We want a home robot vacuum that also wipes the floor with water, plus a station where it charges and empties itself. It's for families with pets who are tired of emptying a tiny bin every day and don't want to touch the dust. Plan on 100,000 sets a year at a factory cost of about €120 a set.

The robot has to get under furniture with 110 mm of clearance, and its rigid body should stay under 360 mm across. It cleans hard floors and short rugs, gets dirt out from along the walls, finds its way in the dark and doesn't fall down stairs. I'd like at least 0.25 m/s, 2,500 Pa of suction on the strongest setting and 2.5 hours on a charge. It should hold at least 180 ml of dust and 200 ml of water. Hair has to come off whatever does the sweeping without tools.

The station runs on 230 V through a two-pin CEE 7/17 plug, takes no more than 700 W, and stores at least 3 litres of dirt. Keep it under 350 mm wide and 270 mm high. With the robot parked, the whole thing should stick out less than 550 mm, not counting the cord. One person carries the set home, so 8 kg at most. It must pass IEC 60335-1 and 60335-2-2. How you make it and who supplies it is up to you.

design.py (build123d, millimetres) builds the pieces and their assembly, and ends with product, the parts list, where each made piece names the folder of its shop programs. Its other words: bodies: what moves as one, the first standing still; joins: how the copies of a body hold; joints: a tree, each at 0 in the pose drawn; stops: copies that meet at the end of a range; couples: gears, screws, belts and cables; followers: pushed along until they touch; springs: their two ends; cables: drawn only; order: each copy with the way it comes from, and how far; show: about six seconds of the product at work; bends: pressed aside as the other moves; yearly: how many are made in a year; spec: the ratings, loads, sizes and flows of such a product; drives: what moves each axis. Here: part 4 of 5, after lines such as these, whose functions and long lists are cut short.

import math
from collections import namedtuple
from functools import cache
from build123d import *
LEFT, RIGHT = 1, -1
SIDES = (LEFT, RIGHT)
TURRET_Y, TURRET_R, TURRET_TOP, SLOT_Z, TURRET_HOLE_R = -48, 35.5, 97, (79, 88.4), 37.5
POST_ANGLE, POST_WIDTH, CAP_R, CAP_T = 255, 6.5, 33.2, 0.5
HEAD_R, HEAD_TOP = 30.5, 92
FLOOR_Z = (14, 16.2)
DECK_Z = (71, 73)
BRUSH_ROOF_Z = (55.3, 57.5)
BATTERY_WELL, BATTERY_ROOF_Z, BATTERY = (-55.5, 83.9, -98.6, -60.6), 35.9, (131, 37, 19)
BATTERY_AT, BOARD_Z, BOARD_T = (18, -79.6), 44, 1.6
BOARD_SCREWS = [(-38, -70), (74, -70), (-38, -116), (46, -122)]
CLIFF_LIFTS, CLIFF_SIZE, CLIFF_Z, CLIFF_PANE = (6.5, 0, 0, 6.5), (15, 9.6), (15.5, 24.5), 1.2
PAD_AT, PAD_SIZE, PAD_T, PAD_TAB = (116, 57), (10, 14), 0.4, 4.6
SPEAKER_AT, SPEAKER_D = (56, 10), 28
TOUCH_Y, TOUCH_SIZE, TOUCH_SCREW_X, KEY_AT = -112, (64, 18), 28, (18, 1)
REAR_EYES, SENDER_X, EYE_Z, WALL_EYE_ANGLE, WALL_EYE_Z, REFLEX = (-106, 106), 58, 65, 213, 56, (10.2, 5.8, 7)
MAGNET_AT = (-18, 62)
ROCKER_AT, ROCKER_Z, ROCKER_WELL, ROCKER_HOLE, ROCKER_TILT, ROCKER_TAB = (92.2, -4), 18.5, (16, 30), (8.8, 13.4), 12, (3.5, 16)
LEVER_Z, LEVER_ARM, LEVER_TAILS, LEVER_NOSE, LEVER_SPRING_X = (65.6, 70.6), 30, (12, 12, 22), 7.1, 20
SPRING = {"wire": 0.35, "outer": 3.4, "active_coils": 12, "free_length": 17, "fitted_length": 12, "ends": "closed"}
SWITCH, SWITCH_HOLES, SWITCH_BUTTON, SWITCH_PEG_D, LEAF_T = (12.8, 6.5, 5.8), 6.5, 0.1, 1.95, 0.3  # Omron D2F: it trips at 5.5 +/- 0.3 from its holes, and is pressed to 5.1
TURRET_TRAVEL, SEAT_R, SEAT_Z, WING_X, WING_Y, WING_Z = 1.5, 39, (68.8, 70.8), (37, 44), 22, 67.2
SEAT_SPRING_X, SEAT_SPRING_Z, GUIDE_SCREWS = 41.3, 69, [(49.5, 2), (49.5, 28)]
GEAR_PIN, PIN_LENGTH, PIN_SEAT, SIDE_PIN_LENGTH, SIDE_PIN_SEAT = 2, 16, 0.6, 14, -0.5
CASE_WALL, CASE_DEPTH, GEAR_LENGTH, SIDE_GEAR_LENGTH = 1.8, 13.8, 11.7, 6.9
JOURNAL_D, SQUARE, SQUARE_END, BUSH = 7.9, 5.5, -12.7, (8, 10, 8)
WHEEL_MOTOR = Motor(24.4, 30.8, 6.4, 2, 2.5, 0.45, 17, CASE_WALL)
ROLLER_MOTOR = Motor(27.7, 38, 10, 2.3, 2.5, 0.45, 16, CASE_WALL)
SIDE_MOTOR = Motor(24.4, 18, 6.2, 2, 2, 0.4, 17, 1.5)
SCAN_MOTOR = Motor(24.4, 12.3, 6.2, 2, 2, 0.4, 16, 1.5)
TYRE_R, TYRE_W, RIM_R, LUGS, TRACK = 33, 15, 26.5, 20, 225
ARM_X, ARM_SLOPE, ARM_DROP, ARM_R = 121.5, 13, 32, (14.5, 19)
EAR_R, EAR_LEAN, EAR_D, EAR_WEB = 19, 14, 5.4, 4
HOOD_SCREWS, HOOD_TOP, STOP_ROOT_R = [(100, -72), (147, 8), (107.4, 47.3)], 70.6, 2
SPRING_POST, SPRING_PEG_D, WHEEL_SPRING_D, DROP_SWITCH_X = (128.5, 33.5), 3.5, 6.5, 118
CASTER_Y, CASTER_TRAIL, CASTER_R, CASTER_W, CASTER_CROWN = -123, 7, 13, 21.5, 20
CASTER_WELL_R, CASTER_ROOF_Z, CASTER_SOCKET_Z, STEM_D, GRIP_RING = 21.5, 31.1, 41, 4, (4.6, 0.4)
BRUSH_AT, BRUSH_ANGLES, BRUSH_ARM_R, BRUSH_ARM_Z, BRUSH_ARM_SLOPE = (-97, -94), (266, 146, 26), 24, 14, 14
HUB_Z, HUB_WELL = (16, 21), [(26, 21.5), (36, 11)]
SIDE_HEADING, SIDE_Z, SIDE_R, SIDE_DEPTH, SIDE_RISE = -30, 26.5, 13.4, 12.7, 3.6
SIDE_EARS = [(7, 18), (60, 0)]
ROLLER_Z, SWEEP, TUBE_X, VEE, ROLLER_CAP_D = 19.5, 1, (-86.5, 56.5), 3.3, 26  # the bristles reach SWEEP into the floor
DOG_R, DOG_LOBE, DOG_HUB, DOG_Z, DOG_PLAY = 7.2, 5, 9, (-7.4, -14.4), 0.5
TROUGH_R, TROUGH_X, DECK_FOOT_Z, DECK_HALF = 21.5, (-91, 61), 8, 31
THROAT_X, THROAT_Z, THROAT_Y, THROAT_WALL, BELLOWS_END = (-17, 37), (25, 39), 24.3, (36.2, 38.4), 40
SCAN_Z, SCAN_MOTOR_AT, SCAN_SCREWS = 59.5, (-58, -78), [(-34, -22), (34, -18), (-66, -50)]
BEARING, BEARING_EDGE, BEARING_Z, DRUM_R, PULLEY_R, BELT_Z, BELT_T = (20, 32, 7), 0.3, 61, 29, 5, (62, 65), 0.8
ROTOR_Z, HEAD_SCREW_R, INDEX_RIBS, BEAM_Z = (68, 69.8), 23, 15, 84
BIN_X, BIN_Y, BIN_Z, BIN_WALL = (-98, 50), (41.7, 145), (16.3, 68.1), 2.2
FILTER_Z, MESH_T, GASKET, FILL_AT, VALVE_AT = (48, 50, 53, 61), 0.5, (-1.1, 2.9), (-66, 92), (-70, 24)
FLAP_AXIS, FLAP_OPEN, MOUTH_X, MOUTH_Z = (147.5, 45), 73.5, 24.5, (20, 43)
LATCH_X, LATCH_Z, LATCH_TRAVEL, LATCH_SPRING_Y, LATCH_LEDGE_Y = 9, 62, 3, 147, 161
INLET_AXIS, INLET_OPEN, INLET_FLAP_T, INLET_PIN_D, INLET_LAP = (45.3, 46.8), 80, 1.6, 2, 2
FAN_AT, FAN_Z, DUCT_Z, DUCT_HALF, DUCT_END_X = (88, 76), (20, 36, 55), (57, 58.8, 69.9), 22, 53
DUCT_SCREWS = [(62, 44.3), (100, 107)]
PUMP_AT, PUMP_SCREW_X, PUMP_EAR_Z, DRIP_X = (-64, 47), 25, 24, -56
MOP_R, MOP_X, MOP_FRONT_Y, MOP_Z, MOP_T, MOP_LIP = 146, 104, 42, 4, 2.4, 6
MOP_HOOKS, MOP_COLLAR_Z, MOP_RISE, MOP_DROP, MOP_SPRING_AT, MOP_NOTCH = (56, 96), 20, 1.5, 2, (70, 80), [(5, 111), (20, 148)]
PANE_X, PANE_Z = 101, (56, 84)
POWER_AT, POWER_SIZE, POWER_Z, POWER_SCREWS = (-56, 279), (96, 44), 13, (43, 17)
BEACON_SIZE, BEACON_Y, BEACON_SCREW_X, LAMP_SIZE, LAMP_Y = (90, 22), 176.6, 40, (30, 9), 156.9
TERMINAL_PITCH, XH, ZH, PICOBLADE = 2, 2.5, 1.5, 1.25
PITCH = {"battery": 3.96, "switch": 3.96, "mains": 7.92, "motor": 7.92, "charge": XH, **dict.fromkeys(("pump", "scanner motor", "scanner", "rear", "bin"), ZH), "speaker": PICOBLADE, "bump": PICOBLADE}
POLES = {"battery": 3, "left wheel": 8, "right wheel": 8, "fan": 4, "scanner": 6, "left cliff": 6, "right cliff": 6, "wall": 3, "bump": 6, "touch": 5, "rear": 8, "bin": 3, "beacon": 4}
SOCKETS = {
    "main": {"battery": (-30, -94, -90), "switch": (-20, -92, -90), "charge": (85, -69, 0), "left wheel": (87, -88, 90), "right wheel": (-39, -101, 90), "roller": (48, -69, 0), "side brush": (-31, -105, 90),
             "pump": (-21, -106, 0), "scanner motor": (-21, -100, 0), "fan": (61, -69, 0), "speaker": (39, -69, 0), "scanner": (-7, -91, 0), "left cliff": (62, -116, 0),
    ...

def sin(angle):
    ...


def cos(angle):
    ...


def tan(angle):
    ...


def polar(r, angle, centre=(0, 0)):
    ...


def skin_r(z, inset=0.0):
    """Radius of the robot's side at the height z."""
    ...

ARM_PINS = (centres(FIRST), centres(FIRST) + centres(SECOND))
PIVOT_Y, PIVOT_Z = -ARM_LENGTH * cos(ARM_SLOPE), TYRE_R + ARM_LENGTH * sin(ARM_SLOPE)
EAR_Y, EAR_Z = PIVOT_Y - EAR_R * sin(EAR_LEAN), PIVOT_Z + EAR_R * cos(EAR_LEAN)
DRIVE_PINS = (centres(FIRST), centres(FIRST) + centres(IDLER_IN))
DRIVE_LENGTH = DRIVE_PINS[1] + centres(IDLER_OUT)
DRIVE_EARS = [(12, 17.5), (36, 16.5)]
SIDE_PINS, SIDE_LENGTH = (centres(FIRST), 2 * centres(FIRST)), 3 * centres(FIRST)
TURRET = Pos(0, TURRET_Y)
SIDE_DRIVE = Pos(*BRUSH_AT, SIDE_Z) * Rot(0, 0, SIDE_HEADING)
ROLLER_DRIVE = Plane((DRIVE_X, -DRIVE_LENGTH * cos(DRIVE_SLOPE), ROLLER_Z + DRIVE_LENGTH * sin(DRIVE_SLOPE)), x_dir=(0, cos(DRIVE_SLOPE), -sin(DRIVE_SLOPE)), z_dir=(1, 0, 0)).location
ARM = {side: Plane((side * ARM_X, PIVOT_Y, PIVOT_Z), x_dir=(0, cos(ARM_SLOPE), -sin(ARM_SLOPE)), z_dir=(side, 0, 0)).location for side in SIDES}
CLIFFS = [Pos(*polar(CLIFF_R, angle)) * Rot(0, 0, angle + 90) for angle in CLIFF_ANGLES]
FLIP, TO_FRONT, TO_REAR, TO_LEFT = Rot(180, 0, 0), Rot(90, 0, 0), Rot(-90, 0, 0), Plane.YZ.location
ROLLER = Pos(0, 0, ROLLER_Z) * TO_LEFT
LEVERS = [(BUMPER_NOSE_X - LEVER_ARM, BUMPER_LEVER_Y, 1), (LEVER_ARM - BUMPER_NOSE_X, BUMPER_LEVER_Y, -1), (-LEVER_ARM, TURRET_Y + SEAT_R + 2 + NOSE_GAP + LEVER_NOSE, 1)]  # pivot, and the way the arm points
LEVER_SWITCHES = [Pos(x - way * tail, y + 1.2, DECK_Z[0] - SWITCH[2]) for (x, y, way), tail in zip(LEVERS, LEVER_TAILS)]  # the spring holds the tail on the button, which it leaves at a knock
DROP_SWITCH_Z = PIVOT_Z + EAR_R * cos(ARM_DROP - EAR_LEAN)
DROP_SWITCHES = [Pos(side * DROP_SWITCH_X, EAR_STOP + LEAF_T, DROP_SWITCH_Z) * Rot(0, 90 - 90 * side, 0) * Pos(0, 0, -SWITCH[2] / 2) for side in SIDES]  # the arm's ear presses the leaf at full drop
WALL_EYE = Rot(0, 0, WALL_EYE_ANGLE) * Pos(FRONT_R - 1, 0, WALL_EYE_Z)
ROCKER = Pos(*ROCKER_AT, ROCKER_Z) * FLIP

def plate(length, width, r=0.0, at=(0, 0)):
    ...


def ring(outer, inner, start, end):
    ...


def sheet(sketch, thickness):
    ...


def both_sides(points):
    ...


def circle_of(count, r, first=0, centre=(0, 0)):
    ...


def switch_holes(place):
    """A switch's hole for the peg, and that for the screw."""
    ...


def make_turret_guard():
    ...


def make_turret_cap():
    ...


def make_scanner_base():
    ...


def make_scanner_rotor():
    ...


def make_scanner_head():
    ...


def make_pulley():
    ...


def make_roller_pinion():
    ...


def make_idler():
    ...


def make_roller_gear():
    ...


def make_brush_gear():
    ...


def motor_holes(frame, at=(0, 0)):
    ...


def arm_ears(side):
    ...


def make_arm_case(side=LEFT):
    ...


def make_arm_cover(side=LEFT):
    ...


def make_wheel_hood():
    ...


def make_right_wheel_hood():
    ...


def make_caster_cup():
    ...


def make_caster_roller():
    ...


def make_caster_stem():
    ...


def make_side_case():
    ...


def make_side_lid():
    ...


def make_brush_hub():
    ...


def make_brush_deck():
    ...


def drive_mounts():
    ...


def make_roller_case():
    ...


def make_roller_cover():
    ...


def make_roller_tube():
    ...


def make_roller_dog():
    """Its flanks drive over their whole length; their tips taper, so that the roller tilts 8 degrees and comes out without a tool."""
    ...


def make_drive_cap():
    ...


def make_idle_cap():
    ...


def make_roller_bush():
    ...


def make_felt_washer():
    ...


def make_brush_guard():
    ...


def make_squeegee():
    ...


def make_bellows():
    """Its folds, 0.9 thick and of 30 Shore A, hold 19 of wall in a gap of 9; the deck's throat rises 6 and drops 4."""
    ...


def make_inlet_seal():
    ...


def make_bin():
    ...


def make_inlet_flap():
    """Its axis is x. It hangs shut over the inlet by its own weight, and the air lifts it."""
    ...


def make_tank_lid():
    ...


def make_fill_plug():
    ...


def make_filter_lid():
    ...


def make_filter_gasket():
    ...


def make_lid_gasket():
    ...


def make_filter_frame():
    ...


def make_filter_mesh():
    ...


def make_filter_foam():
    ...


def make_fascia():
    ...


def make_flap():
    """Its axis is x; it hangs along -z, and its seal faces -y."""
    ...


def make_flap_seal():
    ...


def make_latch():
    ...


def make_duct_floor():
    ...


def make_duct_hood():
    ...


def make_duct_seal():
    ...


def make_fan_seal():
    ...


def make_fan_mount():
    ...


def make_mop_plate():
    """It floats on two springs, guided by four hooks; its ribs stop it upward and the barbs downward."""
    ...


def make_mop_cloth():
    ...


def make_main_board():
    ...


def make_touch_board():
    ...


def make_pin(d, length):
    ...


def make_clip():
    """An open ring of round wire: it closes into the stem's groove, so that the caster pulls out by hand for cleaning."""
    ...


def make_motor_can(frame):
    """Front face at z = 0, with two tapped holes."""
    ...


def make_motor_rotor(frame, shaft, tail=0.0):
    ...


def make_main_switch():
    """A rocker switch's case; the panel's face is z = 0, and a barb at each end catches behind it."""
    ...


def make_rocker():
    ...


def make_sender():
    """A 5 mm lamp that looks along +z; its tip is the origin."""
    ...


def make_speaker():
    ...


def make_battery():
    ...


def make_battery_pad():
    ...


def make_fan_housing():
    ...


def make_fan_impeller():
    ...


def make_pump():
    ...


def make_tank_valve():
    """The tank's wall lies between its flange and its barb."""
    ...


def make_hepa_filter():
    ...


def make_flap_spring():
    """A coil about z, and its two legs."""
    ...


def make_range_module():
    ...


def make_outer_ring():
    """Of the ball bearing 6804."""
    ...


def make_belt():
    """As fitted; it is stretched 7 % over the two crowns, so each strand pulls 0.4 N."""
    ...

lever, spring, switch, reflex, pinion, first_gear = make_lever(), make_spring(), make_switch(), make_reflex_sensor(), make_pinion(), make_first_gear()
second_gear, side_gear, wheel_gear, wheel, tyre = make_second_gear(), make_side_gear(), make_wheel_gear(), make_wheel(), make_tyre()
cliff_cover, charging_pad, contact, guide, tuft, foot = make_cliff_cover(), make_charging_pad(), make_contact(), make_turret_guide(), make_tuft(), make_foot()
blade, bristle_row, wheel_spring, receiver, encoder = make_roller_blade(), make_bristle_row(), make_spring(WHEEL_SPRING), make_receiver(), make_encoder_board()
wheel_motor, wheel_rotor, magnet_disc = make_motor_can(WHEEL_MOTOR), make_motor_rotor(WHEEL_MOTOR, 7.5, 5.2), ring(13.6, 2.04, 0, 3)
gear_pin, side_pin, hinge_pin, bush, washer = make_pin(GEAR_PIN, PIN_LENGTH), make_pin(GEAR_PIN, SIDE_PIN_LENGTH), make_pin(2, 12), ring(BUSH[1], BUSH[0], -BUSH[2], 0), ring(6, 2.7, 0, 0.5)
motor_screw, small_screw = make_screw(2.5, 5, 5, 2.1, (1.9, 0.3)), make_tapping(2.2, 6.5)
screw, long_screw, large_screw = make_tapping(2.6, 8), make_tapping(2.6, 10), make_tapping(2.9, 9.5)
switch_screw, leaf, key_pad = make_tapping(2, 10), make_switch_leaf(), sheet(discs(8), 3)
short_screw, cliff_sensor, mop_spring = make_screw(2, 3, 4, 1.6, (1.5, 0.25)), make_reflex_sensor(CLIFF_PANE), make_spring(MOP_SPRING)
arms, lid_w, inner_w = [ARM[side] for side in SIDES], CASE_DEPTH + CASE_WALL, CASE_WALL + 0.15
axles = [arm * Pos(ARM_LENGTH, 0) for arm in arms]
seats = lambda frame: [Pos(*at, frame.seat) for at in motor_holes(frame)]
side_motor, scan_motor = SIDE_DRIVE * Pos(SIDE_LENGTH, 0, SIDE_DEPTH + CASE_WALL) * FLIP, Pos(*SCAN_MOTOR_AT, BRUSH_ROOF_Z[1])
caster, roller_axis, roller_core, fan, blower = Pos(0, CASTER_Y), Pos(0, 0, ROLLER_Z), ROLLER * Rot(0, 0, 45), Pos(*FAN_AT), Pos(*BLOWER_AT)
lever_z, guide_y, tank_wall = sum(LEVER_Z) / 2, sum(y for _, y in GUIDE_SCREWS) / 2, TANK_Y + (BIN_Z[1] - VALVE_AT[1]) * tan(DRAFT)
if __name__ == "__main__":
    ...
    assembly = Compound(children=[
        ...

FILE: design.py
        *[Pos(x + way * LEVER_SPRING_X, y + 1.2, lever_z) * TO_REAR * spring for x, y, way in LEVERS],  # Lever spring
        *[Pos(x, y, LEVER_Z[0] - 0.7) * washer for x, y, _ in LEVERS],  # Lever washer
        *[Pos(x, y, LEVER_Z[0] - 0.7) * FLIP * small_screw for x, y, _ in LEVERS],  # Lever screw
        *[place * switch for place in LEVER_SWITCHES],  # Bump switch
        *[Pos(*switch_holes(place)[1], DECK_Z[0] - SWITCH[2]) * FLIP * switch_screw for place in LEVER_SWITCHES],  # Bump switch screw
        Pos(0, 0, BOARD_Z) * make_main_board(),  # Main board-1
        *[Pos(*at, BOARD_Z + BOARD_T) * screw for at in BOARD_SCREWS],  # Main board screw
        Pos(0, TOUCH_Y, DECK_Z[1]) * make_touch_board(),  # Touch board-1
        *[Pos(side * TOUCH_SCREW_X, TOUCH_Y, DECK_Z[1] + 1) * small_screw for side in SIDES],  # Touch board screw
        *[Pos(x, TOUCH_Y + y, DECK_Z[1] + 1) * key_pad for x, y in both_sides([KEY_AT])],  # Key pad
        Pos(*BATTERY_AT, FLOOR_Z[0]) * make_battery(),  # Battery-1
        Pos(*BATTERY_AT, FLOOR_Z[0] + BATTERY[2]) * make_battery_pad(),  # Battery pad-1
        ROCKER * make_main_switch(),  # Main switch-1
        ROCKER * Rot(-ROCKER_TILT, 0, 0) * make_rocker(),  # Main switch rocker-1
        Pos(*SPEAKER_AT, BRUSH_ROOF_Z[1]) * make_speaker(),  # Speaker-1
        *[place * Pos(0, 0, lift) * cliff_cover for place, lift in zip(CLIFFS, CLIFF_LIFTS)],  # Cliff cover
        *[place * Pos(0, 0, CLIFF_Z[0] + lift + CLIFF_PANE) * cliff_sensor for place, lift in zip(CLIFFS, CLIFF_LIFTS)],  # Cliff sensor
        WALL_EYE * Rot(0, -90, 0) * Rot(0, 0, 90) * reflex,  # Wall sensor-1
        *[Pos(x, math.sqrt(skin_r(EYE_Z) ** 2 - (abs(x) + 2.5) ** 2), EYE_Z) * TO_REAR * receiver for x in REAR_EYES],  # Dock receiver
        Pos(SENDER_X, math.sqrt(skin_r(EYE_Z) ** 2 - SENDER_X ** 2) + 1, EYE_Z) * TO_REAR * make_sender(),  # Dock sender-1
        Pos(MAGNET_AT[0], 32, BRUSH_ROOF_Z[1]) * sheet(plate(10, 6), 4),  # Bin sensor-1
        *[Pos(x, y - PAD_SIZE[1] / 2, FLOOR_Z[0] + PAD_TAB) * Rot(0, 90, 0) * TO_REAR * charging_pad for x, y in both_sides([PAD_AT])],  # Charging pad

        TURRET * Rot(0, 0, POST_ANGLE - 60) * make_turret_guard(),  # Turret guard-1
        TURRET * Pos(0, 0, TURRET_TOP - CAP_T) * make_turret_cap(),  # Turret cap-1
        *[TURRET * Pos(0, guide_y, WING_Z - 0.9) * Rot(0, 90 - 90 * side, 0) * guide for side in SIDES],  # Turret guide
        *[TURRET * Pos(*at, WING_Z - 1.7) * FLIP * small_screw for at in both_sides(GUIDE_SCREWS)],  # Guide screw
        *[TURRET * Pos(side * SEAT_SPRING_X, WING_Y, SEAT_SPRING_Z) * TO_REAR * spring for side in SIDES],  # Turret spring
        TURRET * make_scanner_base(),  # Scanner base-1
        *[Pos(*at, SCAN_Z) * screw for at in SCAN_SCREWS],  # Scanner screw
        TURRET * Pos(0, 0, BEARING_Z) * ring(23.8, BEARING[0], 0, BEARING[2]),  # Scanner bearing inner ring-1
        TURRET * Pos(0, 0, BEARING_Z) * make_outer_ring(),  # Scanner bearing outer ring-1
        TURRET * make_scanner_rotor(),  # Scanner rotor-1
        TURRET * make_scanner_head(),  # Scanner head-1
        *[TURRET * Pos(*at, HEAD_TOP) * small_screw for at in circle_of(3, HEAD_SCREW_R, 30)],  # Head screw
        TURRET * make_range_module(),  # Range module-1
        TURRET * ring(16, 12, SCAN_Z, 66),  # Fixed coil-1
        TURRET * ring(11.4, 7, 61, ROTOR_Z[0] + 0.3),  # Turning coil-1
        TURRET * Pos(0, 0.5 - HEAD_SCREW_R, SCAN_Z + REFLEX[2]) * FLIP * reflex,  # Index sensor-1
        scan_motor * make_motor_can(SCAN_MOTOR),  # Scanner motor-1
        scan_motor * make_motor_rotor(SCAN_MOTOR, 8),  # Scanner motor rotor-1
        *[scan_motor * seat * short_screw for seat in seats(SCAN_MOTOR)],  # Scanner motor screw
        scan_motor * make_pulley(),  # Pulley-1
        TURRET * Pos(0, 0, BELT_Z[0]) * make_belt(),  # Belt-1

        ARM[LEFT] * make_arm_case(LEFT),  # Left arm case-1
        ARM[RIGHT] * make_arm_case(RIGHT),  # Right arm case-1
        ARM[LEFT] * make_arm_cover(LEFT),  # Left arm cover-1
        ARM[RIGHT] * make_arm_cover(RIGHT),  # Right arm cover-1
        *[ARM[side] * Pos(*ear, lid_w) * small_screw for side in SIDES for ear in arm_ears(side)],  # Arm screw
        *[arm * wheel_motor for arm in arms],  # Wheel motor
        *[arm * wheel_rotor for arm in arms],  # Wheel motor rotor
        *[arm * seat * motor_screw for arm in arms for seat in seats(WHEEL_MOTOR)],  # Wheel motor screw
        *[arm * Pos(0, 0, -WHEEL_MOTOR.length) * encoder for arm in arms],  # Encoder
        *[arm * Pos(0, 0, -WHEEL_MOTOR.length - 4.7) * magnet_disc for arm in arms],  # Encoder magnet
        *[place * Pos(0, 0, 2.2) * pinion for place in [*arms, side_motor]],  # Pinion
        *[place * Pos(x, 0, PIN_SEAT) * gear_pin for place, pins in zip([*arms, ROLLER_DRIVE], (ARM_PINS, ARM_PINS, DRIVE_PINS)) for x in pins],  # Gear pin
        *[place * first_gear for place in [*(arm * Pos(ARM_PINS[0], 0, inner_w) for arm in arms), ROLLER_DRIVE * Pos(DRIVE_PINS[0], 0, inner_w + GEAR_LENGTH) * FLIP]],  # First gear
        *[arm * Pos(ARM_PINS[1], 0, inner_w + GEAR_LENGTH) * FLIP * second_gear for arm in arms],  # Second gear
        *[place * Pos(0, 0, CASE_WALL) * bush for place in [*axles, ROLLER_DRIVE * Pos(DRIVE_LENGTH, 0)]],  # Bush
        *[axle * wheel_gear for axle in axles],  # Wheel gear
        *[axle * wheel for axle in axles],  # Wheel
        *[axle * Pos(0, 0, TRACK / 2 - ARM_X) * tyre for axle in axles],  # Tyre
        *[axle * Pos(0, 0, SQUARE_END - 1.7) * FLIP * large_screw for axle in axles],  # Wheel screw
        *[Pos(side * SPRING_POST[0], EAR_Y + EAR_D / 2, EAR_Z) * TO_REAR * wheel_spring for side in SIDES],  # Wheel spring
        Pos() * make_wheel_hood(),  # Left wheel hood-1
        Pos() * make_right_wheel_hood(),  # Right wheel hood-1
        *[Pos(*at, PIVOT_Z + 2) * screw for at in both_sides(HOOD_SCREWS)],  # Hood screw
        *[place * switch for place in DROP_SWITCHES],  # Drop switch
        *[place * leaf for place in DROP_SWITCHES],  # Drop switch leaf
        *[Pos(*switch_holes(place)[1], DROP_SWITCH_Z - SWITCH[2] / 2) * FLIP * switch_screw for place in DROP_SWITCHES],  # Drop switch screw

        caster * make_caster_cup(),  # Caster cup-1
        caster * Pos(0, CASTER_TRAIL, CASTER_R) * TO_LEFT * make_caster_roller(),  # Caster roller-1
        caster * Pos(-14, CASTER_TRAIL, CASTER_R) * TO_LEFT * make_pin(3, 28),  # Caster axle-1
        caster * Pos(0, 0, 2 * CASTER_R + 1) * make_caster_stem(),  # Caster stem-1
        caster * Pos(0, 0, CASTER_SOCKET_Z + 0.13) * make_clip(),  # Caster clip-1

        SIDE_DRIVE * make_side_case(),  # Side gear case-1
        SIDE_DRIVE * make_side_lid(),  # Side gear lid-1
        *[SIDE_DRIVE * Pos(*ear, SIDE_DEPTH + CASE_WALL) * long_screw for ear in SIDE_EARS],  # Side drive screw
        *[SIDE_DRIVE * Pos(x, 0, SIDE_PIN_SEAT) * side_pin for x in SIDE_PINS],  # Side gear pin
        *[SIDE_DRIVE * Pos(x, 0, 8.9 + k * SIDE_RISE) * FLIP * side_gear for k, x in enumerate(SIDE_PINS)],  # Side gear
        SIDE_DRIVE * make_brush_gear(),  # Brush gear-1
        side_motor * make_motor_can(SIDE_MOTOR),  # Side motor-1
        side_motor * make_motor_rotor(SIDE_MOTOR, 7.5),  # Side motor rotor-1
        *[side_motor * seat * short_screw for seat in seats(SIDE_MOTOR)],  # Side motor screw
        Pos(*BRUSH_AT) * make_brush_hub(),  # Brush hub-1
        Pos(*BRUSH_AT, HUB_Z[0]) * FLIP * small_screw,  # Brush screw-1
        *[Pos(*BRUSH_AT) * Rot(0, 0, angle) * tuft for angle in BRUSH_ANGLES],  # Bristle tuft

        Pos() * make_brush_deck(),  # Brush deck-1
        Pos() * make_brush_guard(),  # Brush guard-1
        Pos() * make_squeegee(),  # Squeegee-1
        Pos() * make_bellows(),  # Bellows-1
        Pos(0, BELLOWS_END + 3) * TO_FRONT * make_inlet_seal(),  # Inlet seal-1
        ROLLER_DRIVE * make_roller_case(),  # Roller gear case-1
        ROLLER_DRIVE * make_roller_cover(),  # Roller gear cover-1
        *[ROLLER_DRIVE * Pos(*ear, lid_w) * small_screw for ear in DRIVE_EARS],  # Roller cover screw
        *[ROLLER_DRIVE * Pos(*at, CASE_WALL) * screw for at in drive_mounts()],  # Roller drive screw
        ROLLER_DRIVE * make_motor_can(ROLLER_MOTOR),  # Roller motor-1
        ROLLER_DRIVE * make_motor_rotor(ROLLER_MOTOR, 13.5),  # Roller motor rotor-1
        *[ROLLER_DRIVE * seat * motor_screw for seat in seats(ROLLER_MOTOR)],  # Roller motor screw
        ROLLER_DRIVE * Pos(0, 0, 13.5) * FLIP * make_roller_pinion(),  # Roller pinion-1
        ROLLER_DRIVE * Pos(DRIVE_PINS[1], 0, inner_w) * make_idler(),  # Idler-1
        ROLLER_DRIVE * Pos(DRIVE_LENGTH, 0) * make_roller_gear(),  # Roller gear-1
        ROLLER_DRIVE * Pos(DRIVE_LENGTH, 0) * make_roller_dog(),  # Roller dog-1
        ROLLER_DRIVE * Pos(DRIVE_LENGTH, 0, DOG_Z[1]) * FLIP * large_screw,  # Dog screw-1
        roller_core * make_roller_tube(),  # Roller tube-1
        roller_core * Pos(0, 0, TUBE_X[1]) * make_drive_cap(),  # Roller drive cap-1
        roller_core * Pos(0, 0, TUBE_X[0]) * FLIP * make_idle_cap(),  # Roller idle cap-1
        ROLLER * Pos(0, 0, TROUGH_X[0] - 3) * make_pin(3, 16),  # Roller pin-1
        ROLLER * Pos(0, 0, TUBE_X[0] - 2.85) * make_felt_washer(),  # Felt washer-1
        ROLLER * Pos(0, 0, TROUGH_X[0]) * make_roller_bush(),  # Roller bush-1
        *[roller_axis * Rot(angle, 0, 0) * blade for angle in (45, 225)],  # Roller blade
        *[roller_axis * Rot(angle, 0, 0) * bristle_row for angle in (135, 315)],  # Bristle row

        fan * make_fan_housing(),  # Fan-1
        fan * make_fan_impeller(),  # Fan impeller-1
        fan * make_fan_mount(),  # Fan mount-1
        fan * Pos(0, 0, FAN_Z[2]) * make_fan_seal(),  # Fan seal-1
        Pos() * make_duct_floor(),  # Duct floor-1
        Pos() * make_duct_hood(),  # Duct hood-1
        Pos(DUCT_END_X - 4, 0) * TO_LEFT * make_duct_seal(),  # Duct seal-1
        *[Pos(*at, DUCT_Z[1]) * screw for at in DUCT_SCREWS],  # Duct screw
        Pos(*PUMP_AT) * make_pump(),  # Pump-1
        *[Pos(*PUMP_AT) * Pos(side * PUMP_SCREW_X, 0, PUMP_EAR_Z + 2) * screw for side in SIDES],  # Pump screw
        Pos() * make_mop_plate(),  # Mop plate-1
        Pos() * make_mop_cloth(),  # Mop cloth-1
        *[Pos(*at, MOP_Z + MOP_T) * mop_spring for at in both_sides([MOP_SPRING_AT])],  # Mop spring

        Pos() * make_bin(),  # Bin-1
        Pos(0, *INLET_AXIS) * make_inlet_flap(),  # Inlet flap-1
        Pos() * make_tank_lid(),  # Tank lid-1
        Pos(*FILL_AT, BIN_Z[1]) * make_fill_plug(),  # Fill plug-1
        Pos(VALVE_AT[0], tank_wall, VALVE_AT[1]) * TO_FRONT * make_tank_valve(),  # Tank valve-1
        Pos(MAGNET_AT[0], BIN_Y[0] + 0.04, MAGNET_AT[1]) * TO_FRONT * make_pin(6, 3),  # Bin magnet-1
        Pos() * make_filter_frame(),  # Filter frame-1
        Pos(0, 0, FILTER_Z[1] - MESH_T) * make_filter_mesh(),  # Filter mesh-1
        Pos(0, 0, FILTER_Z[1]) * make_filter_foam(),  # Filter foam-1
        Pos() * make_hepa_filter(),  # HEPA filter-1
        Pos() * make_filter_lid(),  # Filter lid-1
        Pos(0, 0, FILTER_Z[2] + 1) * make_filter_gasket(),  # Filter gasket-1
        Pos(0, 0, BIN_Z[1] - 3) * make_lid_gasket(),  # Lid gasket-1
        Pos() * make_fascia(),  # Bin fascia-1
        Pos(0, *FLAP_AXIS) * make_flap(),  # Flap-1
        Pos(0, FLAP_AXIS[0] - 1.8) * TO_FRONT * make_flap_seal(),  # Flap seal-1
        Pos(24.2, *FLAP_AXIS) * TO_LEFT * make_flap_spring(),  # Flap spring-1
        Pos() * make_latch(),  # Bin latch-1
        Pos(0, LATCH_SPRING_Y, LATCH_Z - SPRING["fitted_length"]) * spring,  # Latch spring-1
    ])


def copies(name, count, first=1):
    return [f"{name}-{k}" for k in range(first, first + count)]


def one(*names, k=1):
    return [f"{name}-{k}" for name in names]


def made(name, material, finish, **more):
    return {name: {"folder": name.lower().replace(" ", "_"), "material": material, "finish": finish, **more}}


def bought(names, part, **more):
    return {name: {"bought": part, **more} for name in names.split(", ")}


def motor(name, frame, part, grams):
    holes = [{"male": False, "d": frame.screw, "pitch": frame.pitch, "from": [*at, 0], "to": [*at, -4]} for at in motor_holes(frame)]
    return {name: {"bought": part, "material": "steel", "finish": "zinc steel", "grams": grams[0], "threads": holes},
            f"{name} rotor": {"bought": part, "material": "steel", "finish": "steel", "grams": grams[1]}}


def put(names, way=None, travel=60, **more):
    return {"put": [names] if isinstance(names, str) else names, **({"from": way, "travel": travel} if way else {}), **more}


def group(name, steps, way, travel):
    return [{"group": name, "steps": steps}, put(f"@{name}", way, travel)]


def hinge(name, on, at, axis, **more):
    return {"name": name, "type": "hinge", "on": on, "moves": name, "at": [round(v, 3) for v in (at.position if isinstance(at, Location) else at)], "axis": axis, **more}


def slide(name, on, axis, travel, **more):
    return {"name": name, "type": "slide", "on": on, "moves": name, "axis": axis, "range": [0, travel], **more}


def mesh(follows, drive, stage, between):
    return {"follows": follows, "drive": drive, "ratio": -stage[2] / stage[1], "between": between}

def pin_at(board, socket, pin):
    """Where a socket's pin leaves its board."""
    x, y, angle = SOCKETS[board][socket]
    x, y = polar((pin - (POLES.get(socket, 2) + 1) / 2) * PITCH.get(socket, TERMINAL_PITCH), angle, (x, y))
    if board == "beacon":
        return Vector(x, BEACON_Y + BOARD_T, y + sum(PANE_Z) / 2)
    return Vector(x, y, BOARD_T) + {"main": (0, 0, BOARD_Z), "power": (*POWER_AT, POWER_Z)}[board]


def lead(d, colours, *stops, on="robot", ends_on=None):
    """A bundle with one wire of each colour, parted at its terminals: straight runs, and a bend of 3.5 diameters' radius at each inner stop."""
    stops, colours = [Vector(stop) for stop in stops], colours.split()
    spread, parted = (apart / 2 / sin(180 / len(colours)) if len(colours) > 1 else 0 for apart in (1.04 * d, TERMINAL_PITCH))
    runs, radius = [(b - a).normalized() for a, b in zip(stops, stops[1:])], 3.5 * d + spread
    points = [(stops[0], runs[0])]
    for stop, before, after in zip(stops[1:], runs, runs[1:]):
        half = before.get_angle(after) / 2
        points += [(stop - before * radius * tan(half), before), (stop + (after - before).normalized() * radius * (1 / cos(half) - 1), (before + after).normalized()), (stop + after * radius * tan(half), after)]
    points = [point for point, following in zip(points, [*points[1:], (stops[-1],)]) if (following[0] - point[0]).length > 1] + [(stops[-1], runs[-1])]
    wires, across, heading = [{"d": d, "finish": f"{colour} rubber", "through": []} for colour in colours], Vector(1, 0, 0), runs[0]
    inner = len(points) - 2
    for body, out, (at, way) in zip([on] * (inner + 1) + [ends_on or on], [parted] + [spread] * inner + [parted], points):
        across, heading = across - (heading + way) * (across.dot(way) / (1 + heading.dot(way))), way
        for k, wire in enumerate(wires):
            aside = (across * cos(k * 360 / len(wires)) + way.cross(across) * sin(k * 360 / len(wires))) * out
            wire["through"].append([body, [round(v, 2) for v in at + aside], [round(v, 3) for v in way]])
    return wires


def harness(d, colours, board, socket, pins, reach, *stops, row=None, **bodies):
    """A lead from the pins of a socket. Its wires gather over the white one and run straight out as far as reach; row is the pitch of the socket that they end in."""
    feet = dict(zip(colours.split(), (pin_at(board, socket, pin) for pin in pins)))
    x, y, z = feet.get("white", sum(feet.values(), Vector()) / len(feet))
    wires = lead(d, colours, (x, y, z), (x, reach, z) if board == "beacon" else (x, y, reach), *stops, **bodies)
    for k, (wire, foot) in enumerate(zip(wires, feet.values())):
        wire["through"][0][1] = [round(v, 2) for v in foot]
        if row:
            wire["through"][-1][1] = [stops[-1][0] + (k - (len(wires) - 1) / 2) * row, *stops[-1][1:]]
    return wires


UP, DOWN, FRONT, REAR, PLUS_X, MINUS_X = [0, 0, 1], [0, 0, -1], [0, -1, 0], [0, 1, 0], [1, 0, 0], [-1, 0, 0]
WHITE, DARK, BLACK, GREY, NATURAL = "#f4f4f4 plastic", "#2a2a2c plastic", "#050505 plastic", "#b8b8b8 plastic", "#e8e4d8 plastic"
POWER, SWITCHED, SENSOR, TWO_CHANNELS = "red black", "white black", "red white black", "red white yellow black"
ACETAL, STEEL_WIRE = "acetal (POM)", "stainless steel 304"
ROBOT_FAN = "brushless motor with blower, 14.4 V 20 W, 3000 Pa, 21000 rpm, ball bearings, PWM and tachometer"
STATION_FAN = "universal motor with blower, 230 V 680 W, 32000 rpm, ball bearings, thermostat and thermal fuse"
MAIN_SWITCH = "rocker switch 10 x 15, snap-in, 24 V 6 A"
LEAF_SWITCH = "microswitch D2F-01FL with leaf lever, 30 V 0.1 A"
WHEEL_SIDES = (("left", 1, LEFT), ("right", 2, RIGHT))
LEVER_NAMES = ("left lever", "right lever", "turret lever")
DRIVE_OUT = 330
WHEEL_TURN = math.degrees(DRIVE_OUT / TYRE_R)


def wheel_module(name, k, side):
    out, inboard, Side = [side, 0, 0], [-side, 0, 0], name.title()
    return [*group(f"{name} wheel module", [
        put(f"{Side} arm case-1"), put(one("Wheel motor", "Wheel motor rotor", k=k), inboard), put(copies("Wheel motor screw", 2, 2 * k - 1), out),
        put(f"Encoder-{k}", inboard), put(f"Encoder magnet-{k}", inboard), put(f"Bush-{k}", out), put(copies("Gear pin", 2, 2 * k - 1), out), put(f"Pinion-{k}", out),
        put(f"First gear-{k}", out), put(f"Wheel gear-{k}", out), put(f"Second gear-{k}", out), put(f"{Side} arm cover-1", out), put(copies("Arm screw", 3, 3 * k - 2), out),
        *group(f"{name} wheel", [put(f"Wheel-{k}"), put(f"Tyre-{k}", inboard)], inboard, 30), put(f"Wheel screw-{k}", inboard)], UP, 90),
        put(f"Wheel spring-{k}", UP), *group(f"{name} hood", [put(f"{Side} wheel hood-1"), put(one("Drop switch", "Drop switch leaf", k=k), DOWN), put(f"Drop switch screw-{k}", DOWN)], UP, 60)]


STATION_ORDER = [
    put("Station base-1"), put(copies("Foot", 6), DOWN), put(copies("Contact", 2), UP), put(copies("Contact screw", 2), UP),
    *group("face", [put("Black panel-1"), put("Port sleeve-1", REAR), put("Port seal-1", FRONT)], UP, 120), put(copies("Panel screw", 2), REAR, 20),
    put("Station duct-1", UP, 130), *group("service cover", [put("Service cover-1"), put("Service seal-1", UP)], DOWN, 60), put(copies("Service screw", 4), DOWN), put("Riser seal-1", UP),
    {"group": "window", "steps": [put("Station window-1"), *group("beacon", [put("Beacon board-1"), put("Beacon mask-1", FRONT)], REAR, 60), put(copies("Beacon screw", 2), REAR)]}, put("@window", path=[[0, 3.5, 0], [0, 0, 70]]),
    put("Station shell-1", UP, 130), put(copies("Casing screw", 4), DOWN), put("Power board-1", UP, 220), put(copies("Power board screw", 4), UP, 220), put("Cord grip-1", REAR, 20), put("Mains plug-1", UP),
    put("Cord clamp-1", UP, 220), put(copies("Clamp screw", 2), UP, 220),
    put("Motor cup-1", UP, 220), put(copies("Cup screw", 3), UP, 120), put("Lower motor ring-1", UP, 220), put("Foam liner-1", UP, 220),
    put(one("Station motor", "Station motor rotor"), UP, 220), put("Upper motor ring-1", UP, 140), put("Motor cap-1", UP, 140), put(copies("Cap screw", 3), UP), put("Chamber seal-1", UP, 120),
    *group("chamber", [
        put("Bag chamber-1"), put("Inlet hood-1", UP, 130), put("Collar seal-1", PLUS_X, 30), put("Grommet-1", UP, 130),
        put(one("Bag switch", "Bag switch leaf"), UP, 130), put("Bag switch screw-1", UP, 130), put("Fan filter-1", UP, 130), put("Fan grille-1", UP, 130),
        *group("band", [put("Top band-1"), put("Light pipe-1", REAR, 3), put("Light board-1", REAR, 20), put("Lid seal-1", UP)], UP, 30),
        *group("bag", [put("Bag collar-1"), put("Dust bag-1", PLUS_X)], UP, 140),
        *group("lid", [put("Lid-1"), put("Lid liner-1", DOWN)], UP, 40), put("Hinge pin-1", PLUS_X, 20), put("Hinge pin-2", MINUS_X, 20)], UP, 130),
    put(copies("Chamber screw", 4), DOWN, 120)]

SCANNER_ORDER = [
    put("Scanner base-1"), put(one("Scanner motor", "Scanner motor rotor"), DOWN), put(copies("Scanner motor screw", 2), UP), put("Pulley-1", UP), put(one("Fixed coil", "Index sensor"), UP),
    put(one("Scanner bearing inner ring", "Scanner bearing outer ring"), UP),
    *group("laser head", [put("Scanner rotor-1"), put("Turning coil-1", DOWN), put("Range module-1", UP), put("Scanner head-1", UP), put(copies("Head screw", 3), UP)], UP, 40),
    put("Belt-1", in_place="wound")]

SIDE_DRIVE_ORDER = [
    put("Side gear case-1"), put(copies("Side gear pin", 2), UP), put("Brush gear-1", UP), put("Side gear-1", UP), put("Side gear-2", UP),
    *group("side motor", [put("Side gear lid-1"), put(one("Side motor", "Side motor rotor"), UP), put(copies("Side motor screw", 2), DOWN), put("Pinion-3", DOWN)], UP, 30)]

DECK_ORDER = [
    put("Brush deck-1"),
    *group("roller", [put("Roller tube-1"), put("Roller drive cap-1", PLUS_X), put(copies("Roller blade", 2) + copies("Bristle row", 2), MINUS_X, 150),
                      put("Roller idle cap-1", MINUS_X), put("Roller pin-1", MINUS_X), put("Felt washer-1", MINUS_X), put("Roller bush-1", MINUS_X)], DOWN, 60),
    *group("roller drive", [put("Roller gear case-1"), put(one("Roller motor", "Roller motor rotor"), MINUS_X), put(copies("Roller motor screw", 2), PLUS_X), put("Bush-3", PLUS_X),
                            put(copies("Gear pin", 2, 5), PLUS_X), put("Roller pinion-1", PLUS_X), put("Roller gear-1", PLUS_X), put("Idler-1", PLUS_X), put("First gear-3", PLUS_X),
                            put("Roller gear cover-1", PLUS_X), put(copies("Roller cover screw", 2), PLUS_X), put("Roller dog-1", MINUS_X), put("Dog screw-1", MINUS_X)], PLUS_X, 60),
    put(copies("Roller drive screw", 2), PLUS_X), put("Brush guard-1", DOWN), put("Squeegee-1", DOWN)]

BIN_ORDER = [
    put("Bin-1"), put("Tank valve-1", FRONT), put("Bin magnet-1", FRONT), put("Tank lid-1", UP), put("Fill plug-1", UP), put("Inlet flap-1", UP),
    *(put(name, UP) for name in one("Filter frame", "Filter mesh", "Filter foam")), *group("filter", [put("HEPA filter-1"), put("Filter gasket-1", DOWN)], UP, 60),
    *group("filter lid", [put("Filter lid-1"), put("Lid gasket-1", DOWN)], UP, 60),
    *group("fascia", [put("Bin fascia-1"), put("Bin latch-1", FRONT), put("Latch spring-1", FRONT),
                      *group("flap", [put("Flap-1"), put("Flap seal-1", FRONT), put("Flap spring-1", PLUS_X, 12)], FRONT, 30)], REAR, 40)]

SHELL_ORDER = [
    put("Upper shell-1"), *group("guard", [put("Turret guard-1"), put("Turret cap-1", UP)], DOWN, 80), put(copies("Turret spring", 2), DOWN), put(copies("Turret guide", 2), DOWN),
    put(copies("Guide screw", 4), DOWN), put(copies("Bump switch", 3), DOWN), put(copies("Bump switch screw", 3), DOWN), put(copies("Lever", 3), DOWN),
    put(copies("Lever spring", 3), DOWN), put(copies("Lever washer", 3), DOWN),
    put(copies("Lever screw", 3), DOWN), put("Wall sensor-1", DOWN), put(copies("Dock receiver", 2), FRONT, 7), put("Dock sender-1", FRONT, 7), put("Touch board-1", UP),
    put(copies("Touch board screw", 2), UP), put(copies("Key pad", 2), UP)]

ROBOT_ORDER = [
    put("Chassis-1"), put(copies("Charging pad", 2), DOWN), put(copies("Cliff cover", 4), UP), put(copies("Cliff sensor", 4), UP), put(one("Speaker", "Bin sensor"), UP),
    put(one("Main switch", "Main switch rocker"), DOWN),
    *group("caster", [put("Caster cup-1"), put("Caster stem-1", DOWN), put("Caster roller-1", DOWN), put("Caster axle-1", PLUS_X), put("Caster clip-1", UP, 10)], DOWN, 50),
    *group("side drive", SIDE_DRIVE_ORDER, UP, 70), put(copies("Side drive screw", 2), UP),
    *(step for side in WHEEL_SIDES for step in wheel_module(*side)), put(copies("Hood screw", 6), UP),
    put("Pump-1", UP), put(copies("Pump screw", 2), UP), put("Fan mount-1", UP), put(one("Fan", "Fan impeller"), UP), put("Fan seal-1", UP),
    *group("fan duct", [put("Duct floor-1"), put("Duct hood-1", UP), put("Duct seal-1", MINUS_X)], UP, 40), put(copies("Duct screw", 2), UP),
    put("Main board-1", UP), put(copies("Main board screw", 4), UP), *group("scanner", SCANNER_ORDER, UP, 60), put(copies("Scanner screw", 3), UP),
    *group("deck", DECK_ORDER, DOWN, 70), *group("bellows", [put("Bellows-1"), put("Inlet seal-1", REAR)], REAR, 140),
    *group("bin", BIN_ORDER, REAR, 130), *group("shell", SHELL_ORDER, UP, 90), put(copies("Shell screw", 6), DOWN, 70),
    *group("bumper", [put("Bumper-1"), put("Bumper window-1", FRONT, 170)], UP, 90), put("Top panel-1", UP),
    *group("battery", [put("Battery-1"), put("Battery pad-1", UP)], DOWN, 40),
    *group("bottom cover", [put("Bottom cover-1"), put("Counterweight-1", UP)], DOWN, 60), put(copies("Cover screw", 8), DOWN),
    *group("side brush", [put("Brush hub-1"), put(copies("Bristle tuft", 3), DOWN)], DOWN, 30), put("Brush screw-1", DOWN),
    *group("mop", [put("Mop plate-1"), put("Mop cloth-1", DOWN), put(copies("Mop spring", 2), UP)], DOWN, 30)]

product = {
    "name": "Robot vacuum with emptying station",
    "yearly": 100000,
    "pieces": {
        **made("Chassis", "ABS", DARK), **made("Bottom cover", "ABS", DARK), **made("Upper shell", "ABS", WHITE), **made("Top panel", "ABS", WHITE),
        **made("Bumper", "ABS", WHITE), **made("Bumper window", "PC", BLACK), **made("Lever", ACETAL, NATURAL), **made("Cliff cover", "PC", "clear"),
        **{name: {"folder": "small_spring", "material": STEEL_WIRE, "finish": "stainless steel"} for name in ("Lever spring", "Turret spring", "Latch spring")},
        **made("Charging pad", "brass C260", "nickel", set=True), **made("Battery pad", "foam", "black foam"), **made("Counterweight", "mild steel S235", "zinc steel"),
        **made("Main board", "FR4", "green plastic"), **made("Touch board", "FR4", "green plastic"),
        **made("Turret guard", "ABS", WHITE), **made("Turret cap", "aluminium 5052-H32", "aluminium"), **made("Turret guide", ACETAL, NATURAL),
        **made("Scanner base", "PA6-GF30", DARK), **made("Scanner rotor", "PA6-GF30", DARK), **made("Scanner head", "ABS", "#8c8c8e plastic"), **made("Pulley", ACETAL, NATURAL),
        **{key: piece for Side in ("Left", "Right") for part, material in (("arm case", "PA6-GF30"), ("arm cover", "PA6-GF30"), ("wheel hood", "ABS"))
           for key, piece in made(f"{Side} {part}", material, DARK).items()},
        **made("Pinion", "PA6", NATURAL), **made("First gear", ACETAL, WHITE), **made("Second gear", "PA6", NATURAL), **made("Wheel gear", ACETAL, WHITE),
        **made("Wheel", "ABS", DARK), **made("Tyre", "rubber", "black rubber"), **made("Wheel spring", "spring steel", "steel"),
        **made("Caster cup", ACETAL, BLACK), **made("Caster roller", "PA6", BLACK), **made("Caster stem", "cold-heading steel C10C", "zinc steel"),
        **made("Side gear case", ACETAL, DARK), **made("Side gear lid", "ABS", DARK), **made("Side gear", ACETAL, WHITE), **made("Brush gear", "PA6", NATURAL), **made("Brush hub", "PA6", "#8c8c8e plastic"),
        **made("Brush deck", "ABS", DARK), **made("Brush guard", "ABS", DARK), **made("Squeegee", "rubber", "grey rubber"), **made("Bellows", "rubber", "black rubber"),
        **made("Inlet seal", "foam", "black foam"), **made("Filter gasket", "foam", "black foam"), **made("Lid gasket", "foam", "black foam"),
        **made("Roller gear case", "ABS", DARK), **made("Roller gear cover", "PA6-GF30", DARK), **made("Idler", "PA6", NATURAL), **made("Roller gear", ACETAL, WHITE),
        **made("Roller pinion", "PA6", NATURAL), **made("Roller dog", ACETAL, WHITE),
        **made("Roller tube", "ABS", GREY), **made("Roller drive cap", "ABS", GREY), **made("Roller idle cap", "ABS", GREY), **made("Roller bush", ACETAL, NATURAL),
        **made("Felt washer", "felt", "grey felt"), **made("Roller blade", "rubber", "grey rubber"),
        **made("Fan mount", "rubber", "black rubber"), **made("Fan seal", "foam", "black foam"), **made("Duct floor", "ABS", DARK), **made("Duct hood", "ABS", DARK), **made("Duct seal", "foam", "black foam"),
        **made("Mop plate", "ABS", DARK), **made("Mop cloth", "fabric", "grey fabric"), **made("Mop spring", STEEL_WIRE, "stainless steel"),
        **made("Bin", "ABS", "clear"), **made("Tank lid", "ABS", "clear"), **made("Filter lid", "ABS", "clear"), **made("Fill plug", "silicone", "blue rubber"), **made("Bin fascia", "ABS", WHITE),
        **made("Filter frame", "ABS", GREY), **made("Filter mesh", "fabric", "white fabric"), **made("Filter foam", "foam", "black foam"),
        **made("Flap", "ABS", GREY), **made("Flap seal", "foam", "black foam"), **made("Bin latch", ACETAL, GREY), **made("Inlet flap", "ABS", GREY),
        **made("Station base", "ABS V0", DARK), **made("Station shell", "ABS V0", WHITE), **made("Black panel", "ABS V0", "#1c1c1e plastic"), **made("Station window", "PC", BLACK),
        **made("Top band", "ABS", GREY), **made("Lid", "ABS", WHITE), **made("Lid liner", "ABS", GREY), **made("Lid seal", "foam", "grey foam"), **made("Light pipe", "PC", "#ffffff plastic"),
        **made("Contact", "phosphor bronze", "nickel", flexible=True), **made("Port sleeve", "rubber", "black rubber"), **made("Station duct", "ABS", DARK), **made("Service cover", "PC", "clear"),
        **made("Port seal", "foam", "black foam"), **made("Service seal", "foam", "black foam"), **made("Riser seal", "foam", "black foam"), **made("Chamber seal", "foam", "black foam"), **made("Collar seal", "foam", "black foam"),
        **made("Motor cup", "PBT-GF30 V0", DARK), **made("Motor cap", "PBT-GF30 V0", DARK), **made("Foam liner", "foam", "grey foam"),
        **made("Upper motor ring", "rubber", "black rubber"), **made("Lower motor ring", "rubber", "black rubber"),
        **made("Bag chamber", "ABS", GREY), **made("Inlet hood", "ABS", GREY), **made("Bag collar", "PP", WHITE), **made("Fan filter", "foam", "black foam"), **made("Fan grille", "ABS", GREY),
        **made("Power board", "FR4", "green plastic"), **made("Beacon board", "FR4", "green plastic"), **made("Light board", "FR4", "green plastic"),
        **made("Beacon mask", "ABS", BLACK), **made("Cord clamp", "PA6-GF30 V0", DARK),

        **bought("Bump switch screw, Drop switch screw, Bag switch screw", "TAPPING 2x10"),
        **bought("Contact screw, Beacon screw, Lever screw, Touch board screw, Guide screw, Head screw, Arm screw, Roller cover screw, Brush screw", "TAPPING 2.2x6.5"),
        **bought("Panel screw, Power board screw, Cap screw, Cover screw, Main board screw, Scanner screw, Hood screw, Roller drive screw, Duct screw, Pump screw", "TAPPING 2.6x8"),
        **bought("Side drive screw, Cup screw", "TAPPING 2.6x10"), **bought("Service screw, Casing screw, Chamber screw, Shell screw, Wheel screw, Dog screw, Clamp screw", "TAPPING 2.9x9.5"),
        **bought("Wheel motor screw, Roller motor screw", "ISO7045 M2.5x5"), **bought("Scanner motor screw, Side motor screw", "ISO7045 M2x3"),  # each has a locking patch
        **bought("Lever washer", "ISO7089 M2.5"),
        **bought("Gear pin", "ISO2338 2x16"), **bought("Side gear pin", "ISO2338 2x14"),
        **bought("Caster axle", "pin 3 x 28, knurled at one end", material="stainless steel 304", finish="stainless steel", grams=1.5),
        **bought("Roller pin", "pin 3 x 16, knurled at one end", material="stainless steel 304", finish="stainless steel", grams=0.9),
        **bought("Caster clip", "round wire grip ring 0.4 for a 4 mm caster stem", material=STEEL_WIRE, finish="stainless steel", grams=0.01, flexible=True),
        **bought("Main switch", MAIN_SWITCH, material="PA6", finish=BLACK, grams=1.6), **bought("Main switch rocker", MAIN_SWITCH, material="PA6", finish=BLACK, grams=0.4),
        **bought("Scanner bearing inner ring, Scanner bearing outer ring", "BEARING 6804"), **bought("Foot", "FOOT 10x3"), **bought("Bin magnet", "MAGNET 6x3"),
        **bought("Hinge pin", "knurled pin 2 x 12", material="steel", finish="zinc steel", grams=0.3),
        **bought("Bush", "oil-filled sintered bronze bush 8 x 10 x 8", material="sintered bronze", finish="bronze", grams=1.5),
        **motor("Wheel motor", WHEEL_MOTOR, "DC motor 370, 12 V 4 W, 5600 rpm, 3.5 mN m rated, 15 mN m stall", (32, 19)),
        **motor("Roller motor", ROLLER_MOTOR, "DC motor 385, 12 V 10 W, 10400 rpm, 7 mN m rated, 45 mN m stall", (44, 26)),
        **motor("Side motor", SIDE_MOTOR, "DC motor 310, 12 V 2 W, 10000 rpm, 1.4 mN m rated, 6 mN m stall", (18, 10)),
        **motor("Scanner motor", SCAN_MOTOR, "DC motor 300, 5 V 0.4 W, 2600 rpm, 0.8 mN m rated, 2.5 mN m stall", (14, 7)),
        **bought("Encoder", "two-channel Hall encoder for 370 motors, 3.3 V", material="FR4", finish="green plastic", grams=1.5),
        **bought("Encoder magnet", "ferrite ring magnet 13.6 x 2 x 3, 12 poles", material="ferrite", finish="black plastic", grams=1.6),
        **bought("Fan", ROBOT_FAN, material="PA6-GF30", finish=DARK, grams=95), **bought("Fan impeller", ROBOT_FAN, material="PA6-GF30", finish=DARK, grams=45),
        **bought("Station motor", STATION_FAN, material="steel", finish="zinc steel", grams=830), **bought("Station motor rotor", STATION_FAN, material="steel", finish="aluminium", grams=370),
        **bought("Pump", "peristaltic pump 5 V 0.8 W", material="ABS", finish=WHITE, grams=22),
        **bought("Battery", "lithium-ion pack 4S 18650, 14.8 V 2600 mAh, with protection and thermistor", material="PVC", finish="blue plastic", grams=200),
        **bought("Range module", "laser triangulation range module 5 V 0.5 W, class 1, with optical data link", material="PC", finish=BLACK, grams=14),
        **bought("Fixed coil", "power transmitting coil 16 x 12, 5 V 1 W, with driver and photodiode", material="copper", finish="copper", grams=3),
        **bought("Turning coil", "power receiving coil 11.4 x 7, 5 V 1 W", material="copper", finish="copper", grams=2.5),
        **bought("Belt", "endless flat belt 3 x 0.8, EPDM of 50 Shore A", material="rubber", finish="black rubber", grams=0.7),
        **bought("Bump switch", "microswitch D2F-01F, 30 V 0.1 A, 0.74 N", material="PBT-GF30", finish=BLACK, grams=0.6),
        **bought("Drop switch, Bag switch", LEAF_SWITCH, material="PBT-GF30", finish=BLACK, grams=0.6),
        **bought("Drop switch leaf, Bag switch leaf", LEAF_SWITCH, material=STEEL_WIRE, finish="stainless steel", grams=0.1, flexible=True),
        **bought("Key pad", "conductive foam pad 8 x 3", material="foam", finish="grey foam", grams=0.1),
        **bought("Grommet", "rubber grommet for a 5 mm hole, bore 1.8", material="rubber", finish="black rubber", grams=0.2),
        **bought("Cliff sensor, Wall sensor, Index sensor", "infrared reflex sensor, 3.3 V, 50 mm range", material="PC", finish=BLACK, grams=0.4),
        **bought("Dock receiver", "infrared receiver 38 kHz, 3.3 V", material="PC", finish=BLACK, grams=0.5),
        **bought("Dock sender", "infrared LED 5 mm, 940 nm, 1.3 V 50 mA", material="PC", finish=BLACK, grams=0.3),
        **bought("Bin sensor", "Hall switch, potted, 3.3 V", material="PBT-GF30", finish=BLACK, grams=0.5),
        **bought("Speaker", "loudspeaker 28 mm, 8 ohm 1 W", material="steel", finish=BLACK, grams=6),
        **bought("Bristle tuft", "nylon bristle bundle 4 x 68", material="PA6", finish=BLACK, grams=0.3),
        **bought("Bristle row", "nylon strip brush on a dovetail back, 10 high", material="PA6", finish="#505054 plastic", grams=4),
        **bought("HEPA filter", "pleated HEPA filter 70 x 93 x 8", material="paper", finish="white paper", grams=14),
        **bought("Tank valve", "silicone slit valve for a 3.5 spigot", material="silicone", finish="white rubber", grams=0.4),
        **bought("Flap spring", "torsion spring 0.4 x 4.2, 6 coils, wound 45 degrees", material=STEEL_WIRE, finish="stainless steel", grams=0.1, flexible=True),
        **bought("Dust bag", "nonwoven dust bag", material="PP", finish="white fabric", grams=30),
        **bought("Cord grip", "strain relief bush for a 6 mm cord", material="TPE", finish="white rubber", grams=1.5),
        **bought("Mains plug", "mains cord 1.5 m, H05VV-F 2 x 0.75, with plug CEE 7/17, 250 V 6 A", material="PVC", finish=WHITE, grams=125),
    },
    "bodies": {
        "station": ["Station base-1"],
        "lid": one("Lid", "Lid liner"),
        "bag": one("Bag collar", "Dust bag"),
        "station fan": ["Station motor rotor-1"],
        "robot": [*one("Chassis", "Bottom cover", "Counterweight", "Upper shell", "Top panel", "Main board", "Touch board", "Battery", "Battery pad", "Speaker", "Wall sensor", "Bin sensor", "Scanner base",
                       "Scanner bearing inner ring", "Fixed coil", "Index sensor", "Scanner motor", "Belt", "Left wheel hood", "Right wheel hood", "Side gear case", "Side gear lid", "Side motor",
                       "Fan", "Fan mount", "Fan seal", "Duct floor", "Duct hood", "Duct seal", "Pump", "Bellows", "Inlet seal", "Main switch", "Dock sender"),
                  *(copy for name, count in {"Cover screw": 8, "Shell screw": 6, "Lever spring": 3, "Lever washer": 3, "Lever screw": 3, "Bump switch": 3, "Main board screw": 4, "Touch board screw": 2,
                                             "Cliff cover": 4, "Cliff sensor": 4, "Dock receiver": 2, "Charging pad": 2, "Turret guide": 2, "Guide screw": 4, "Turret spring": 2, "Scanner screw": 3,
                                             "Scanner motor screw": 2, "Wheel spring": 2, "Hood screw": 6, "Drop switch": 2, "Side drive screw": 2, "Side gear pin": 2, "Side motor screw": 2,
                                             "Duct screw": 2, "Pump screw": 2, "Bump switch screw": 3, "Drop switch leaf": 2, "Drop switch screw": 2, "Key pad": 2}.items() for copy in copies(name, count))],
        "main switch": ["Main switch rocker-1"],
        "mop": [*one("Mop plate", "Mop cloth"), *copies("Mop spring", 2)],
        "bumper": one("Bumper", "Bumper window"),
        **{name: [f"Lever-{k}"] for k, name in enumerate(LEVER_NAMES, 1)},
        "turret guard": one("Turret guard", "Turret cap"),
        "laser head": [*one("Scanner rotor", "Scanner head", "Range module", "Turning coil", "Scanner bearing outer ring"), *copies("Head screw", 3)],
        "scanner motor": one("Scanner motor rotor", "Pulley"),
        **{f"{name} {body}": members for name, k, _ in WHEEL_SIDES for body, members in {
            "arm": [*one(f"{name.title()} arm case", f"{name.title()} arm cover"), *one("Wheel motor", "Encoder", "Bush", k=k), *copies("Arm screw", 3, 3 * k - 2),
                    *copies("Wheel motor screw", 2, 2 * k - 1), *copies("Gear pin", 2, 2 * k - 1)],
            "wheel": one("Wheel", "Tyre", "Wheel gear", "Wheel screw", k=k), "second gear": one("Second gear", k=k), "first gear": one("First gear", k=k),
            "motor": one("Wheel motor rotor", "Pinion", "Encoder magnet", k=k)}.items()},
        "caster": one("Caster cup", "Caster stem", "Caster axle", "Caster clip"),
        "caster roller": ["Caster roller-1"],
        "side brush": [*one("Brush hub", "Brush gear", "Brush screw"), *copies("Bristle tuft", 3)],
        "lower side gear": ["Side gear-1"], "upper side gear": ["Side gear-2"], "side motor": ["Side motor rotor-1", "Pinion-3"],
        "deck": [*one("Brush deck", "Brush guard", "Squeegee", "Roller gear case", "Roller gear cover", "Roller motor", "Roller bush"), "Bush-3", *copies("Gear pin", 2, 5),
                 *copies("Roller cover screw", 2), *copies("Roller drive screw", 2), *copies("Roller motor screw", 2)],
        "roller": [*one("Roller tube", "Roller drive cap", "Roller idle cap", "Roller pin", "Felt washer", "Roller gear", "Roller dog", "Dog screw"), *copies("Roller blade", 2), *copies("Bristle row", 2)],
        "idler": ["Idler-1"], "roller first gear": ["First gear-3"], "roller motor": one("Roller motor rotor", "Roller pinion"),
        "fan": ["Fan impeller-1"],
        "bin": one("Bin", "Tank lid", "Fill plug", "Tank valve", "Bin magnet", "Filter frame", "Filter mesh", "Filter foam", "HEPA filter", "Filter gasket", "Filter lid", "Lid gasket",
                   "Bin fascia", "Flap spring", "Latch spring"),
        "flap": one("Flap", "Flap seal"),
        "inlet flap": ["Inlet flap-1"],
        "latch": ["Bin latch-1"],
    },
    "joins": [
        *([f"{a}-1", f"{b}-1", how] for how, pairs in {
            "weld": [("Tank lid", "Bin"), ("Bin fascia", "Bin"), ("Duct hood", "Duct floor"), ("Inlet hood", "Bag chamber"), ("Top band", "Bag chamber"), ("Lid liner", "Lid"), ("Dust bag", "Bag collar"),
                     ("Station duct", "Station base")],
            "rests": [("Fan grille", "Fan filter"), ("Fan filter", "Bag chamber")],
            "snap": [("Cord grip", "Station shell"), ("Grommet", "Bag chamber"), ("Top panel", "Upper shell"), ("Brush guard", "Brush deck"), ("Mop plate", "Chassis"), ("Caster clip", "Caster stem"),
                     ("Main switch", "Chassis"), ("Tank valve", "Bin"), ("Filter lid", "Bin")],
            "press": [("Bellows", "Chassis"),  # its cuff grips the deck's spigot and moves with it
                      ("Roller pinion", "Roller motor rotor"), ("Pulley", "Scanner motor rotor"), ("Caster stem", "Caster cup"), ("Caster axle", "Caster cup"), ("Roller pin", "Roller idle cap"),
                      ("Lid gasket", "Bin"), ("Filter gasket", "Bin"), ("Fill plug", "Tank lid"), ("Fan mount", "Chassis"), ("Fan", "Fan mount"),
                      ("Lower motor ring", "Motor cup"), ("Station motor", "Lower motor ring"), ("Upper motor ring", "Station motor")],
            "glue": [("Station window", "Black panel"), ("Riser seal", "Station duct"), ("Chamber seal", "Motor cap"), ("Collar seal", "Inlet hood"), ("Foam liner", "Motor cup"),
                     ("Light pipe", "Top band"), ("Light board", "Light pipe"), ("Lid seal", "Top band"), ("Bumper window", "Bumper"), ("Battery pad", "Battery"), ("Wall sensor", "Upper shell"),
                     ("Dock sender", "Upper shell"), ("Bin sensor", "Chassis"), ("Speaker", "Chassis"), ("Turret cap", "Turret guard"), ("Range module", "Scanner rotor"), ("Fixed coil", "Scanner base"), ("Turning coil", "Scanner rotor"),
                     ("Index sensor", "Scanner base"), ("Squeegee", "Brush guard"), ("Inlet seal", "Bellows"), ("Roller drive cap", "Roller tube"), ("Roller idle cap", "Roller tube"),
                     ("Counterweight", "Bottom cover"), ("Fan seal", "Fan"), ("Duct seal", "Duct hood"), ("Bin magnet", "Bin"), ("Filter mesh", "Filter frame"), ("Flap seal", "Flap"), ("Filter gasket", "HEPA filter"),
                     ("Lid gasket", "Filter lid"), ("Port seal", "Port sleeve"), ("Service seal", "Service cover"), ("Scanner bearing inner ring", "Scanner base"), ("Scanner bearing outer ring", "Scanner rotor"),
                     ("Mop cloth", "Mop plate")],  # the cloth holds by hook-and-loop tape, and peels off for washing
        }.items() for a, b in pairs),
        *([copy, f"{holder}-1", how] for name, count, holder, how in [
            ("Foot", 6, "Station base", "glue"), ("Hinge pin", 2, "Top band", "press"), ("Key pad", 2, "Touch board", "glue"), ("Cliff cover", 4, "Chassis", "glue"),
            ("Dock receiver", 2, "Upper shell", "glue"), ("Charging pad", 2, "Chassis", "stake"), ("Bristle tuft", 3, "Brush hub", "glue"),
            ("Mop spring", 2, "Mop plate", "press")] for copy in copies(name, count)),
        *([f"Cliff sensor-{k}", f"Cliff cover-{k}", "glue"] for k in range(1, 5)),
        *([f"Pinion-{k}", rotor, "press"] for k, rotor in enumerate(["Wheel motor rotor-1", "Wheel motor rotor-2", "Side motor rotor-1"], 1)),
        *([f"Bush-{k}", case, "press"] for k, case in enumerate(one("Left arm case", "Right arm case", "Roller gear case"), 1)),
        *(join for name, k, _ in WHEEL_SIDES for join in ([*one("Tyre", "Wheel", k=k), "press"], [*one("Encoder", "Wheel motor", k=k), "glue"], [*one("Encoder magnet", "Wheel motor rotor", k=k), "glue"])),
    ],
